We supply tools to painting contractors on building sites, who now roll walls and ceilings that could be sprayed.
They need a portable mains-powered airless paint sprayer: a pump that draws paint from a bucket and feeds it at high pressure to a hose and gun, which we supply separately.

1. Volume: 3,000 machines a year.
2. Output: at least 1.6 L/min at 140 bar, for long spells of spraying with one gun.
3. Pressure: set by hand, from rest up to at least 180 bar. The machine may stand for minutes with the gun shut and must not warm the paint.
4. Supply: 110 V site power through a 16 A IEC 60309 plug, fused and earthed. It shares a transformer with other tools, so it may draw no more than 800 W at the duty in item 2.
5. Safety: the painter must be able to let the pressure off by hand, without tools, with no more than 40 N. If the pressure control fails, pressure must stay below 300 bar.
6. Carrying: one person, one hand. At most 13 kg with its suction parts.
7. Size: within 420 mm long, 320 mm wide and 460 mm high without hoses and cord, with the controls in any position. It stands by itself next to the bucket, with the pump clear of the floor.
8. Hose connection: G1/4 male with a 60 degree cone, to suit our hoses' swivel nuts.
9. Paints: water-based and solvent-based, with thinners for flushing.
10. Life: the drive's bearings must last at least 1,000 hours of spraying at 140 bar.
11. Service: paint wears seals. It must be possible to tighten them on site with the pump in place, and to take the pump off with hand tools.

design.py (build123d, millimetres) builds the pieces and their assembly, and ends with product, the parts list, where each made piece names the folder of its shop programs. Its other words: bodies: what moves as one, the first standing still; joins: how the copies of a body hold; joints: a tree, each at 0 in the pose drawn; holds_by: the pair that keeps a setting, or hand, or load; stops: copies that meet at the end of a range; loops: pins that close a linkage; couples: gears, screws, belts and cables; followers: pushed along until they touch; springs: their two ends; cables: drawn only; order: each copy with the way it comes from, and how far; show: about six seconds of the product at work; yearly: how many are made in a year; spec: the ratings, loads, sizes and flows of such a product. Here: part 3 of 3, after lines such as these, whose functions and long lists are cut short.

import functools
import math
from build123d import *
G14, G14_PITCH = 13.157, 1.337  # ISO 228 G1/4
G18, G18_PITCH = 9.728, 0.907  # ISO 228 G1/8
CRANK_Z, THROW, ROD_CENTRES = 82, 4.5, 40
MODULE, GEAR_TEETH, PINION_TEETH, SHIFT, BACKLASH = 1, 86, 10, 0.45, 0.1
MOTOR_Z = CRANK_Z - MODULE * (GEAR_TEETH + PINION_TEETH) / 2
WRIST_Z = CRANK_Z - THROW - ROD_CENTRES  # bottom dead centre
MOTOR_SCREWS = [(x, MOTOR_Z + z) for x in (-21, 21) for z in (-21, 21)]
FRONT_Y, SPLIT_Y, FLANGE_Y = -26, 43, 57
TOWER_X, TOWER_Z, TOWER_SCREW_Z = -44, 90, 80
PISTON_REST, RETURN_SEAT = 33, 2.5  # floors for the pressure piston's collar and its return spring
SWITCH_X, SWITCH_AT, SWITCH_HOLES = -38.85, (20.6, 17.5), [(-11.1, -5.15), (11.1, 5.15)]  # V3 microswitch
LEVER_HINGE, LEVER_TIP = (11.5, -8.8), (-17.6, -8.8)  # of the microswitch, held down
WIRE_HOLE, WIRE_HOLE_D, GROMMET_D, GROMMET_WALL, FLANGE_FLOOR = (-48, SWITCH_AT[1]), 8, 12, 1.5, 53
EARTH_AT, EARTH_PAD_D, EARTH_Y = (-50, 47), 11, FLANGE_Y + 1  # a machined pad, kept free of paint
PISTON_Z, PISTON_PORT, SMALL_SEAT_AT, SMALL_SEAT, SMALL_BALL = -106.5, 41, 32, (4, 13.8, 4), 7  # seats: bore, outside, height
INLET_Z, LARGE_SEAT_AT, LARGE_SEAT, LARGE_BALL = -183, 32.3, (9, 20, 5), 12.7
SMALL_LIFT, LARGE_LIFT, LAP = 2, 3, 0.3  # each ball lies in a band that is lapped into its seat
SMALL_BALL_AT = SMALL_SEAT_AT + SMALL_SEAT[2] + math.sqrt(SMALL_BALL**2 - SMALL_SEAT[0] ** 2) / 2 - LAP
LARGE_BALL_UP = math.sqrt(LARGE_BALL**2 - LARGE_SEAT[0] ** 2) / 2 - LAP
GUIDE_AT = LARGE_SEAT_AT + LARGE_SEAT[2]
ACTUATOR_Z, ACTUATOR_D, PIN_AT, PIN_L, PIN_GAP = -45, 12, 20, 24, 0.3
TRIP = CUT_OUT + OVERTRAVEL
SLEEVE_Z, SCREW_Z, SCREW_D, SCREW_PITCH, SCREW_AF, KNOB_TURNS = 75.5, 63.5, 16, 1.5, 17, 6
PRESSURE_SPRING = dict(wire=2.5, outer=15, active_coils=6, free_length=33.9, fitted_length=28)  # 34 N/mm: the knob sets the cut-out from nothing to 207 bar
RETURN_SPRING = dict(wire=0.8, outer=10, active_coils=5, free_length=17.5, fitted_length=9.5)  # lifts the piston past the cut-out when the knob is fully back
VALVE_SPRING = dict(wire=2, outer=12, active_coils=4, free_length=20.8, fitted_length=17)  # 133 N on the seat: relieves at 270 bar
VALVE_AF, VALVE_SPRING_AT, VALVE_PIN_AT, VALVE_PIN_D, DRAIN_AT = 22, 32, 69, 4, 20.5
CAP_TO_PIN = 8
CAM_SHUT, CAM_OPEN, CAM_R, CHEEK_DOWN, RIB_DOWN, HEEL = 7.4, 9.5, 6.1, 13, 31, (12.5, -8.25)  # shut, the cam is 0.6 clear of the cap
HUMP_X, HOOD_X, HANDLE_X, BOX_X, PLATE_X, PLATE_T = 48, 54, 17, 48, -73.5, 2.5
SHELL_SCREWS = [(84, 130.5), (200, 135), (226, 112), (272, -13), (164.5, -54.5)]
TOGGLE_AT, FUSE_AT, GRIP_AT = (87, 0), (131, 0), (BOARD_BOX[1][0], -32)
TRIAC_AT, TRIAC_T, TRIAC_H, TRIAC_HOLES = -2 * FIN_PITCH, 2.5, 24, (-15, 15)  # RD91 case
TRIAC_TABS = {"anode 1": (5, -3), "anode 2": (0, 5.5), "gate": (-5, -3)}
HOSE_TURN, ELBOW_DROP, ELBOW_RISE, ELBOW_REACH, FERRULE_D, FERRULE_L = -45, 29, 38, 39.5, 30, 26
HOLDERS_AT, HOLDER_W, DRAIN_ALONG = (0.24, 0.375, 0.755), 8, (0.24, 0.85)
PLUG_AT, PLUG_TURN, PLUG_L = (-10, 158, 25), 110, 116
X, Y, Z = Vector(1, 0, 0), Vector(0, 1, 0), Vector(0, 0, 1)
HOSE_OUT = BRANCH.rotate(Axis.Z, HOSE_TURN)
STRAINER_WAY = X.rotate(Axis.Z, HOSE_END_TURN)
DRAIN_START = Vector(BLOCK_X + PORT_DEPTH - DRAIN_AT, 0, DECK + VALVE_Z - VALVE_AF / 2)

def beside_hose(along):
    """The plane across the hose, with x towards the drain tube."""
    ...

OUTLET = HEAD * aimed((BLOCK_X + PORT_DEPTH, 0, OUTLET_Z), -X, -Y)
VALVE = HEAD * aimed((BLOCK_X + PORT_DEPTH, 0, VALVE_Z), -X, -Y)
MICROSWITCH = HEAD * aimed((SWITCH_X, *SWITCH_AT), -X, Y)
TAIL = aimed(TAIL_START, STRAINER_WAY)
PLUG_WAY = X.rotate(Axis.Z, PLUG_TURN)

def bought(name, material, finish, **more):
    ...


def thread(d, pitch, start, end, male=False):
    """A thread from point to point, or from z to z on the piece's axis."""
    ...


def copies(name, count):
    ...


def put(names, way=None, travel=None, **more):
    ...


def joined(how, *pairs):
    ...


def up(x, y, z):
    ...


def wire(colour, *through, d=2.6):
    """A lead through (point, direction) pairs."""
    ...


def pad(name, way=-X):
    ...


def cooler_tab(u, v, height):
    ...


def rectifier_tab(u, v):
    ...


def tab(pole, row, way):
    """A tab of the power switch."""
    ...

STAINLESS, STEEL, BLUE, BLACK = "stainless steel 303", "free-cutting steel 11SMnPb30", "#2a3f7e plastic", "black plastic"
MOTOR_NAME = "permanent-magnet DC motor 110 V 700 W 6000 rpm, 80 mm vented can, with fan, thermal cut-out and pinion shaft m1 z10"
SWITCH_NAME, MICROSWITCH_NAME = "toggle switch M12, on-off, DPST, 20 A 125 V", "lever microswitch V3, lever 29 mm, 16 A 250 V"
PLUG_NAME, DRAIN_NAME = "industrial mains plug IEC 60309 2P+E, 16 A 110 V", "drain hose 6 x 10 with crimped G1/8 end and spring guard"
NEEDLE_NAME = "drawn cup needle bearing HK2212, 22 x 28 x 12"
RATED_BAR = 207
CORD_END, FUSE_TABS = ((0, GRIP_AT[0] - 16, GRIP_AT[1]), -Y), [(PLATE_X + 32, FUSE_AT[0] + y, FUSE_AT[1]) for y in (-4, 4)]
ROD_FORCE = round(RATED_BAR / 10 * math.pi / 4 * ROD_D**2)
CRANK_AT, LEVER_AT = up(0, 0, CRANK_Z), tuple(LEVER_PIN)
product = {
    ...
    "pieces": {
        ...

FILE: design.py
        "Motor": bought(MOTOR_NAME, "steel", "blackened steel", grams=3500, threads=[thread(5, 0.8, (x, z - MOTOR_Z, 0), (x, z - MOTOR_Z, 11)) for x, z in MOTOR_SCREWS]),
        "Motor rotor": bought(MOTOR_NAME, "hardened steel", "steel", grams=250),  # shaft and fan only; the armature's mass counts with the motor
        "Front bearing inner ring": {"bought": "BEARING 6201"},
        "Front bearing outer ring": {"bought": "BEARING 6201"},
        "Rear bearing inner ring": {"bought": "BEARING 6000"},
        "Rear bearing outer ring": {"bought": "BEARING 6000"},

        "Needle bearing cup": bought(NEEDLE_NAME, "case-hardened sheet steel", "bright steel", grams=9),
        "Needle bearing needles": bought(NEEDLE_NAME, "bearing steel 100Cr6", "bright steel", grams=7),
        "Wrist pin": bought("hardened dowel pin 10 m6 x 24, steel, ISO 8734", "hardened steel", "bright steel", grams=14),
        "Key": bought("parallel key DIN6885 A 5 x 5 x 10, steel C45", "steel C45", "bright steel", grams=2),
        "Lower packing": bought("V-packing set 19 x 32 x 16 with stainless glands, leather and UHMW-PE, 400 bar", "leather", "#b08d5a", grams=24),
        "Upper packing": bought("V-packing set 14 x 22 x 16 with stainless glands, leather and UHMW-PE, 400 bar", "leather", "#b08d5a", grams=11),
        "Disc spring": bought("stainless disc spring DIN 2093 B 31.5 x 16.3 x 1.25", "stainless spring steel 301", "stainless steel", grams=5),
        "Piston seat": bought("lapped valve seat 4 x 13.8 x 4", "tungsten carbide", "dark grey", grams=8),
        "Inlet seat": bought("lapped valve seat 9 x 20 x 5", "tungsten carbide", "dark grey", grams=18),
        "Valve seat": bought("lapped valve seat 2.5 x 7 x 4, outside ground to h6", "tungsten carbide", "dark grey", grams=2),
        "Piston ball": bought("BALL 7", "stainless steel 420", "stainless steel"),
        "Inlet ball": bought("BALL 12.7", "stainless steel 420", "stainless steel"),
        **{name + " O-ring": bought("ORING " + size, "rubber FKM", "black rubber") for name, size in
           (("Seal seat", "28x2"), ("Retainer", "11x1.5"), ("Inlet", "28x2"), ("Inlet seat", "19.5x1.5"), ("Stem", "10.3x1.5"), ("Pin", "4x1.5"), ("Socket", "23.3x2.4"))},
        "Port seal": bought("self-centring bonded seal G1/4, stainless with FKM lip, 400 bar", "stainless steel 316", "stainless steel", grams=3),
        "Actuator seal": bought("self-centring bonded seal M12, stainless with FKM lip, 400 bar", "stainless steel 316", "stainless steel", grams=1),
        "Port plug": bought("high-pressure taper plug R1/4, hexagon socket 7, 400 bar", "stainless steel 316", "stainless steel", grams=8, threads=[thread(G14, G14_PITCH, 0, -10, True)]),
        "Pin clip": {"bought": "DIN6799 3.2"},
        "Screw circlip": bought("shaft circlip DIN 471 14 x 1", "spring steel", "blackened steel", grams=1, flexible=True),
        "Microswitch": bought(MICROSWITCH_NAME, "pbt", BLACK, grams=6),
        "Microswitch lever": bought(MICROSWITCH_NAME, "stainless steel 304", "stainless steel", grams=0.6),
        "Power switch": bought(SWITCH_NAME, "thermoset plastic", BLACK, grams=25, threads=[thread(12, 1, 0.5, 12, True)]),
        "Switch nut": bought("rubber-clad sealing nut M12 x 1 for toggle switches", "brass", "black rubber", grams=5, threads=[thread(12, 1, 0, 9)]),
        "Power switch lever": bought(SWITCH_NAME, "pa6", BLACK, grams=1),
        "Fuse holder": bought("panel fuse holder with 15 A slow fuse 6.3 x 32, 250 V", "thermoset plastic", BLACK, grams=14, threads=[thread(15, 1, -9, 2, True)]),
        "Fuse holder nut": bought("panel nut M15 x 1", "pa6", BLACK, grams=0.5, threads=[thread(15, 1, 0, 3)]),
        "Rectifier": bought("bridge rectifier KBPC2506, 25 A 600 V, insulated case, 6.3 mm tabs", "epoxy and aluminium", "dark grey", grams=20),
        "Triac": bought("triac BTA40-600B, 40 A 600 V, surge 400 A, insulated RD91 case with tabs", "epoxy and copper", "dark grey", grams=20),
        "Cord grip": bought("strain relief bushing, hole 14 x 12.6, round cord 7", "pa6", BLACK, grams=2),
        "Earth terminal": bought("crimp ring terminal M4, bare, 1.5-2.5 mm2", "copper, tinned", "tin", grams=1),
        "Toothed washer": bought("toothed lock washer DIN 6798 A 4.3", "spring steel", "zinc steel", grams=0.2),
        "Cable bush": bought("rubber grommet for an 8 mm hole, 8 x 5, 1.5 mm panel", "rubber NBR", "black rubber", grams=0.5, flexible=True),
        "Plug nose": bought(PLUG_NAME, "pa6", "#eab417 plastic", grams=35),
        "Plug pins": bought(PLUG_NAME, "brass", "brass", grams=25),
        "Plug body": bought(PLUG_NAME, "pa6", "#d5d6d4 plastic", grams=55),
        "Leg plug": bought("short ribbed tube end plug for tube dia. 25 x 1.5", "polyethylene", BLACK, grams=2),
        "Suction hose": bought("paint and solvent suction hose 19 x 27, 0.7 m, with UHMW-PE liner", "PE-lined rubber", "black rubber", grams=250),
        "Strainer": bought("inlet strainer G1/2, 52 mm, stainless mesh", "stainless steel 304", "#8d8f84", grams=45, threads=[thread(20.955, 1.814, 0, 12)]),
        "Drain tube": bought(DRAIN_NAME, "polyethylene", "#ece9df plastic", grams=40),
        "Drain fitting": bought(DRAIN_NAME, "brass", "nickel", grams=12, threads=[thread(G18, G18_PITCH, -6, 0, True)]),
        "Drain guard": bought(DRAIN_NAME, "stainless steel 304", "stainless steel", grams=7),
        "Lever pin": {"bought": "ISO2338 4x20", "material": "stainless steel 303", "finish": "stainless steel"},
        "Pump bolt": {"bought": "ISO4762 M6x110", "finish": "zinc steel"},
        "Leg screw": {"bought": "ISO4762 M8x35", "finish": "zinc steel"},
        **{name: {"bought": size} for name, size in (
            ("Dowel", "ISO2338 4x12"), ("Housing screw", "ISO4762 M5x60"), ("Short housing screw", "ISO4762 M5x20"),
            ("Motor screw", "ISO4762 M5x12"), ("Sleeve set screw", "ISO4026 M5x5"), ("Triac screw", "ISO7045 M4x12"), ("Cooling plate screw", "TAPPING 2.9x13"),
            ("Collar set screw", "ISO4026 M4x5"), ("Knob screw", "ISO7045 M5x12"), ("Microswitch screw", "ISO7045 M3x16"), ("Cover screw", "ISO7045 M3x6"),
            ("Earth screw", "ISO7045 M4x12"), ("Lug screw", "ISO7045 M4x12"), ("Shell screw", "TAPPING 4.2x13"), ("Plate screw", "TAPPING 4.2x13"),
            ("Board screw", "TAPPING 2.9x9.5"), ("Rectifier screw", "ISO7045 M5x16"),
            ("Window screw", "ISO7045 M3x6"), ("Side screw", "ISO7045 M3x6"), ("Turning plug", "ISO4026 M6x6"))},
    },
    "bodies": {
        "frame": ["Crank housing-1"],
        "rotor": ["Motor rotor-1"],
        "crank": ["Crankshaft-1", "Gear-1", "Key-1", "Front bearing inner ring-1", "Rear bearing inner ring-1"],
        "rod": ["Connecting rod-1", "Needle bearing cup-1", "Needle bearing needles-1", "Small end bush-1"],
        "piston": ["Crosshead-1", "Wrist pin-1", "Piston-1", "Seat retainer-1", "Retainer O-ring-1", "Piston seat-1"],
        "piston ball": ["Piston ball-1"],
        "inlet ball": ["Inlet ball-1"],
        "stem": ["Valve stem-1", "Stem O-ring-1"],
        "lever": ["Priming lever-1", "Lever pin-1"],
        "actuator": ["Actuator pin-1", "Pin clip-1"],
        "pressure piston": ["Pressure piston-1"],
        "switch lever": ["Microswitch lever-1"],
        "knob": ["Adjusting screw-1", "Screw circlip-1", "Stop collar-1", *copies("Collar set screw", 2), "Knob-1", "Knob grip-1", "Knob screw-1"],
        "toggle": ["Power switch lever-1"],
    },
    "joins": [
        *joined("press", "Front bearing outer ring, Crank housing", "Rear bearing outer ring, Motor flange",
                "Gear, Crankshaft", "Needle bearing cup, Connecting rod", "Small end bush, Connecting rod", "Valve seat, Valve body", "Seal keeper, Actuator body",
                "Guide bush, Crank housing", "Dowel-1, Motor flange", "Dowel-2, Motor flange", "Lever pin, Priming lever",
                "Leg plug-1, Near leg", "Leg plug-2, Near leg", "Leg plug-3, Far leg", "Leg plug-4, Far leg"),
        *joined("snap", "Cable bush, Motor flange"),
        *joined("weld", "Cord hook-1, Near leg", "Cord hook-2, Near leg"),  # TIG, before plating
        *joined("overmould", "Knob grip, Knob"),
        *joined("crimp", "Ferrule-1, Suction hose", "Ferrule-2, Suction hose", "Suction hose, Suction elbow", "Suction hose, Strainer tail"),
        *joined("clamp", "Hose clip, Suction elbow", *[f"{holder}, {hose}" for holder in copies("Tube holder", 3) for hose in ("Suction hose", "Drain tube")]),
    ],
    "joints": [
        {"name": "motor", "type": "hinge", "on": "frame", "moves": "rotor", "at": up(0, FLANGE_Y, MOTOR_Z), "axis": (0, 1, 0)},
        {"name": "crank", "type": "hinge", "on": "frame", "moves": "crank", "at": CRANK_AT, "axis": (0, 1, 0)},
        {"name": "big end", "type": "hinge", "on": "crank", "moves": "rod", "at": up(0, 0, CRANK_Z - THROW), "axis": (0, 1, 0)},
        {"name": "stroke", "type": "slide", "on": "frame", "moves": "piston", "at": up(0, 0, WRIST_Z), "axis": (0, 0, 1), "range": [0, 2 * THROW]},
        {"name": "piston valve", "type": "slide", "on": "piston", "moves": "piston ball", "at": up(0, 0, PISTON_Z + SMALL_BALL_AT), "axis": (0, 0, 1), "range": [0, SMALL_LIFT], "holds_by": "load"},
        {"name": "inlet valve", "type": "slide", "on": "frame", "moves": "inlet ball", "at": up(0, 0, INLET_Z + GUIDE_AT + LARGE_BALL_UP), "axis": (0, 0, 1), "range": [0, LARGE_LIFT], "holds_by": "load"},
        {"name": "stem", "type": "slide", "on": "frame", "moves": "stem", "at": LEVER_AT, "axis": (-1, 0, 0), "range": [0, 2]},
        {"name": "prime", "type": "hinge", "on": "stem", "moves": "lever", "at": LEVER_AT, "axis": (0, 1, 0), "range": [0, 90], "holds_by": ["Priming lever-1", "Valve cap-1"]},
        {"name": "pressure", "type": "slide", "on": "frame", "moves": "actuator", "at": up(TOWER_X, 0, -10), "axis": (0, 0, 1), "range": [0, PIN_GAP + TRIP], "holds_by": "load"},
        {"name": "trip", "type": "slide", "on": "frame", "moves": "pressure piston", "at": up(TOWER_X, 0, 20), "axis": (0, 0, 1), "range": [0, TRIP]},
        {"name": "cut-out", "type": "hinge", "on": "frame", "moves": "switch lever", "at": tuple((MICROSWITCH * Pos(*LEVER_HINGE, 5.15)).position), "axis": (-1, 0, 0), "range": [0, 7]},
        {"name": "knob", "type": "screw", "on": "frame", "moves": "knob", "at": up(TOWER_X, 0, TOWER_Z), "axis": (0, 0, 1), "pitch": SCREW_PITCH, "range": [0, 360 * KNOB_TURNS]},
        {"name": "power", "type": "hinge", "on": "frame", "moves": "toggle", "at": up(PLATE_X - 7.8, *TOGGLE_AT), "axis": (0, 1, 0), "range": [0, 26]},
    ],
    "stops": [
        {"joint": "piston valve", "at": 0, "between": ["Piston ball-1", "Piston seat-1"]},
        {"joint": "piston valve", "at": SMALL_LIFT, "between": ["Piston ball-1", "Piston-1"]},
        {"joint": "inlet valve", "at": 0, "between": ["Inlet ball-1", "Inlet seat-1"]},
        {"joint": "inlet valve", "at": LARGE_LIFT, "between": ["Inlet ball-1", "Ball guide-1"]},
        {"joint": "prime", "at": 0, "between": ["Priming lever-1", "Valve cap-1"]},
        {"joint": "pressure", "at": 0, "between": ["Pin clip-1", "Actuator body-1"]},
        {"joint": "pressure", "at": PIN_GAP + TRIP, "between": ["Actuator pin-1", "Actuator body-1"]},
        {"joint": "trip", "at": 0, "between": ["Pressure piston-1", "Crank housing-1"]},
        {"joint": "knob", "at": 0, "between": ["Stop collar-1", "Adjuster sleeve-1"]},
        {"joint": "knob", "at": 360 * KNOB_TURNS, "between": ["Screw circlip-1", "Adjuster sleeve-1"]},
    ],
    "loops": [{"between": ["rod", "piston"], "at": up(0, 0, WRIST_Z), "axis": (0, 1, 0)}],
    "couples": [{"follows": "crank", "drive": "motor", "ratio": -PINION_TEETH / GEAR_TEETH, "between": ["Gear-1", "Motor rotor-1"]}],
    "followers": [
        {"joint": "stem", "between": ["Priming lever-1", "Valve cap-1"], "toward": -1},
        {"joint": "trip", "between": ["Pressure piston-1", "Actuator pin-1"], "toward": -1},
        {"joint": "cut-out", "between": ["Microswitch lever-1", "Pressure piston-1"], "toward": 1},
    ],
    "springs": [
        {"copy": "Pressure spring-1", "from": ["pressure piston", up(TOWER_X, 0, SCREW_Z - PRESSURE_SPRING["fitted_length"])], "to": ["knob", up(TOWER_X, 0, SCREW_Z)]},
        {"copy": "Return spring-1", "from": ["frame", up(TOWER_X, 0, RETURN_SEAT)], "to": ["pressure piston", up(TOWER_X, 0, RETURN_SEAT + RETURN_SPRING["fitted_length"])]},
        {"copy": "Valve spring-1", "from": ["stem", tuple((VALVE * Pos(0, 0, VALVE_SPRING_AT)).position)],
         "to": ["frame", tuple((VALVE * Pos(0, 0, VALVE_SPRING_AT + VALVE_SPRING["fitted_length"])).position)]},
    ],
    "cables": [
        {"d": 7, "finish": "black rubber", "through": [["frame", up(*CORD_END[0]), (0, 1, 0)], ["frame", up(0, GRIP_AT[0] + 10, GRIP_AT[1]), (0, 1, 0)],
         ["frame", (18, 198, 165), (0, 0.3, -1)], ["frame", (-10, 236, 88), (-0.3, 0.6, -0.8)], ["frame", (-40, 290, 42), (-0.6, 0.5, -0.5)],
         ["frame", tuple(Vector(PLUG_AT) + PLUG_WAY * PLUG_L), tuple(-PLUG_WAY)]]},
        wire("brown", CORD_END, ((-12, 142, -26), -Y), ((-17, 104, -13), -Y), ((-36, 93, 2), Z - X), tab(1, 1, -X)),
        wire("blue", CORD_END, ((-15, 142, -29), -Y), ((-18, 92, -17), -Y), ((-36, 82, 2), Z - X), tab(-1, 1, -X)),
        wire("green", CORD_END, ((-12, 142, -32), -Y), ((-14, 84, -20), -Y), ((-42, 66, 12), Z), ((EARTH_AT[0], EARTH_Y + 2.5, EARTH_AT[1] - 12), Z)),
        wire("brown", tab(1, -1, X), ((-38, 110, -3), Y), (FUSE_TABS[0], -X)),
        wire("brown", (FUSE_TABS[1], X), ((-22, 149, -6), Y - Z), ((-18, 140, -34), -Y - Z), pad("live")),
        wire("blue", tab(-1, -1, X), ((-24, 82, -16), -Z), ((-18, 90, -42), Y), pad("neutral")),
        wire("brown", pad("switched", X), rectifier_tab(-1, -1)),
        wire("blue", pad("return", X), rectifier_tab(1, 1)),
        *[wire(colour, pad(name, X), cooler_tab(TRIAC_AT + u, v, TRIAC_H)) for colour, (name, (u, v)) in zip(("black", "brown", "white"), TRIAC_TABS.items())],
        wire("red", ((-12, 116, MOTOR_Z - 38.2), -Z), rectifier_tab(-1, 1)),
        wire("black", ((-12, 96, MOTOR_Z - 38.2), -Z), rectifier_tab(1, -1)),
        # soldered to the microswitch's common and make tabs, and sleeved
        *[wire("white", ((SWITCH_X - 5.15, SWITCH_AT[0] + 20, SWITCH_AT[1] + z), Y), ((WIRE_HOLE[0], FLANGE_Y - 1, WIRE_HOLE[1] + 0.4 * z), Y), ((-42, 68, 6 + z), Y - Z),
               ((-16, 90, -14 + z), Y), ((-19, 116 + 2 * z, -20 + z), Y), pad(name), d=1.8) for name, z in (("feed", -2.25), ("trigger", 2.75))],
    ],
    "order": [
        put("Crank housing"),
        put("Front bearing outer ring, Front bearing inner ring", Y, 70),
        {"group": "rod", "steps": [put("Connecting rod"), put("Needle bearing cup, Needle bearing needles", Y, 15), put("Small end bush", Y, 15)]},
        put("@rod", path=[(0, 0, 12), (6, 0, 12), (0, 60, 0)]),
        put("Crosshead", -Z, 55), put("Wrist pin", Y, 60), put("Guide bush", -Z, 60),
        {"group": "crank", "steps": [put("Crankshaft"), put("Key", -Z, 10), put("Gear", Y, 30)]},
        put("@crank", Y, 70),
        {"group": "drive", "steps": [put("Motor flange"), put(copies("Dowel", 2), -Y, 10), put("Rear bearing outer ring, Rear bearing inner ring", -Y, 12),
                                     put("Motor, Motor rotor", Y, 35), put(copies("Motor screw", 4), -Y, 25), put("Cable bush", Y, 16),
                                     put("Toothed washer", Y, 15), put("Earth terminal", Y, 15), put("Earth screw", Y, 15)]},
        put("@drive", Y, 20), put(copies("Housing screw", 2) + copies("Short housing screw", 2), -Y, 85),
        put("Return spring", Z, 135), put("Pressure piston", Z, 135), put("Pressure spring", Z, 100),
        {"group": "adjuster", "steps": [put("Adjusting screw"), put("Stop collar", -Z, 45), put("Adjuster sleeve", -Z, 35), put("Screw circlip", Y, 20),
                                        put("Collar set screw-1", -X, 8), put("Collar set screw-2", X, 8)]},
        put("@adjuster", Z, 70), put("Sleeve set screw-1", -X, 12), put("Sleeve set screw-2", -Y, 20),
        {"group": "knob", "steps": [put("Knob"), put("Knob grip", Z, 45)]},  # the grip is moulded on
        put("@knob", Z, 60), put("Knob screw", Z, 20),
        put("Microswitch, Microswitch lever", -X, 30), put(copies("Microswitch screw", 2), -X, 30), put("Switch cover", -X, 20), put(copies("Cover screw", 4), -X, 15),

        {"group": "piston", "steps": [put("Piston"), put("Piston ball", -Z, 48), put("Piston seat", -Z, 40),
                                      {"group": "retainer", "steps": [put("Seat retainer"), put("Retainer O-ring", Z, 5)]}, put("@retainer", -Z, 36)]},
        {"group": "gland", "steps": [put("Seal seat"), put("Seal seat O-ring", Z, 12), put("Upper packing", -Z, 18)]},
        {"group": "inlet", "steps": [put("Inlet housing"), put("Socket O-ring-2", -Z, 25), put("Socket O-ring-1", -Z, 18), put("Inlet O-ring", Z, 10),
                                     put("Inlet seat", Z, 45), put("Inlet seat O-ring", Z, 42), put("Inlet ball", Z, 45), put("Ball guide", Z, 40), put("Inlet spacer", Z, 38)]},
        {"group": "actuator", "steps": [put("Actuator body"), put("Pin O-ring", -Z, 36), put("Seal keeper", -Z, 34), put("Actuator pin", -Z, 48), put("Pin clip", Y, 10), put("Actuator seal", -Z, 12)]},
        {"group": "valve", "steps": [{"group": "stem", "steps": [put("Valve stem"), put("Stem O-ring", X, 20)]}, put("Valve body"), put("Valve seat", X, 16), put("@stem", -X, 48), put("Valve spring", -X, 45),
                                     put("Valve cap", -X, 28), put("Priming lever", -X, 20), put("Lever pin", -Y, 25)]},
        {"group": "pump", "steps": [put("Pump body"), put("Lower packing", Z, 90), put("Packing spacer", Z, 75), *[put(disc, Z, 50) for disc in copies("Disc spring", 3)],
                                    put("@gland", Z, 45), put("Packing nut", Z, 16), put("@piston", -Z, 160),  # the nut is tightened once the piston is in
                                    put("@inlet", -Z, 30), put("@actuator", Z, 50),
                                    put("Port seal-1", -X, 10), put("Outlet nipple", -X, 15), put("@valve", -X, 15), put("Port plug", -Y, 25)]},
        put("@pump", -Y, 70), put(copies("Pump bolt", 4), -Z, 115),
        put("Window cover", -Y, 20), put(copies("Window screw", 2), -Y, 15), put("Side cover", -Z, 20), put(copies("Side screw", 2), -Z, 15),
        put("Turning plug", -Y, 15),
        {"group": "panel", "steps": [put("Switch plate"), put("Power switch, Power switch lever", X, 35), put("Switch nut", -X, 25),
                                     put("Fuse holder", -X, 40), put("Fuse holder nut", X, 35)]},
        {"group": "near shell", "steps": [put("Near shell"), put("Control board", X, 45), put(copies("Board screw", 2), X, 45), put("@panel", -X, 40),
                                          put(copies("Plate screw", 4), -X, 18), put("Cord grip", X, 12)]},
        {"group": "far shell", "steps": [put("Far shell"), put("Cooling plate", -X, 45), put(copies("Cooling plate screw", 2), -X, 45),
                                         put("Rectifier", -X, 45), put("Rectifier screw", -X, 45), put("Triac", -X, 45), put(copies("Triac screw", 2), -X, 45)]},
        put("@near shell", -X, 70), put("@far shell", X, 60), put([*copies("Shell screw", len(SHELL_SCREWS)), "Lug screw-2"], X, 70), put("Lug screw-1", -X, 15),
        {"group": "near leg", "steps": [put("Near leg"), put(copies("Cord hook", 2), Y, 20), put("Leg plug-1, Leg plug-2", -Y, 12)]},
        {"group": "far leg", "steps": [put("Far leg"), put("Leg plug-3, Leg plug-4", -Y, 12)]},
        put("@near leg", -X, 40), put("Crush sleeve-1, Crush sleeve-2", -X, 25), put("Leg screw-1, Leg screw-2", -X, 40),
        put("@far leg", X, 40), put("Crush sleeve-3, Crush sleeve-4", X, 25), put("Leg screw-3, Leg screw-4", X, 40),
        {"group": "suction set", "steps": [put("Suction hose"), put("Ferrule-1", -HOSE_OUT, 30), put("Suction elbow", -HOSE_OUT, 30),
                                           put("Ferrule-2", STRAINER_WAY, 30), put("Strainer tail", STRAINER_WAY, 30), put("Strainer", STRAINER_WAY, 15)]},
        put("@suction set", -Z, 28), put("Hose clip", Y.rotate(Axis.Z, HOSE_TURN), 36),
        put("Drain tube, Drain fitting, Drain guard", path=[(0, 0, -8), (0, -150, 0)]),
        *[put(holder, -beside_hose(along).y_dir, 25) for holder, along in zip(copies("Tube holder", 3), HOLDERS_AT)],
        put("Plug body, Plug nose, Plug pins", Y, 200),
    ],

    "show": [
        {"move": {"prime": 90, "power": 26, "knob": 720}, "seconds": 1},
        {"move": {"motor": 720 * GEAR_TEETH / PINION_TEETH}, "seconds": 1.5, "steady": True},
        {"move": {"prime": 0, "knob": 0}, "seconds": 1},
        *[{"move": {"motor": 180 * k * GEAR_TEETH / PINION_TEETH, "inlet valve": LARGE_LIFT * (k % 2), "piston valve": SMALL_LIFT * (1 - k % 2)},
           "seconds": 0.35, "steady": True} for k in range(5, 11)],
        {"move": {"pressure": PIN_GAP + TRIP, "piston valve": 0}, "seconds": 0.5},
    ],
    "spec": {
        "volts": 110, "watts": 700, "rpm": 6000, "grams": 11460, "size": [None, None, 400],
        "mates": [["Outlet nipple-1", "G1/4"]],
        # The motor takes 700 W and gives about 550: 1.8 L/min up to 155 bar. At 207 bar it takes 8.4 A, in the bursts that a small tip draws
        "work": [{"drive": "crank", "by": "motor", "out": "stroke", "newtons": ROD_FORCE, "rated": 7500},
                 {"drive": "prime", "by": "hand", "out": "stem", "travel": CAM_OPEN - CAP_TO_PIN}],
        "loads": [{"in": name + "-1", "bar": RATED_BAR} for name in ("Pump body", "Inlet housing", "Valve body", "Actuator body", "Outlet nipple")],
        "flows": [{"of": "paint", "bar": RATED_BAR, "in": tuple((TAIL * Pos(0, 0, 36)).position), "out": tuple((OUTLET * Pos(0, 0, 30)).position), "bore": 3,
                   "open": {"inlet valve": LARGE_LIFT, "piston valve": SMALL_LIFT}, "shut": {"inlet valve": 0, "piston valve": 0}},
                  {"of": "paint", "bar": RATED_BAR, "in": tuple((OUTLET * Pos(0, 0, 30)).position), "out": tuple(DRAIN_START - Z * 10), "open": {"prime": 90}, "shut": {"prime": 0}, "bore": 1}],
    },
}
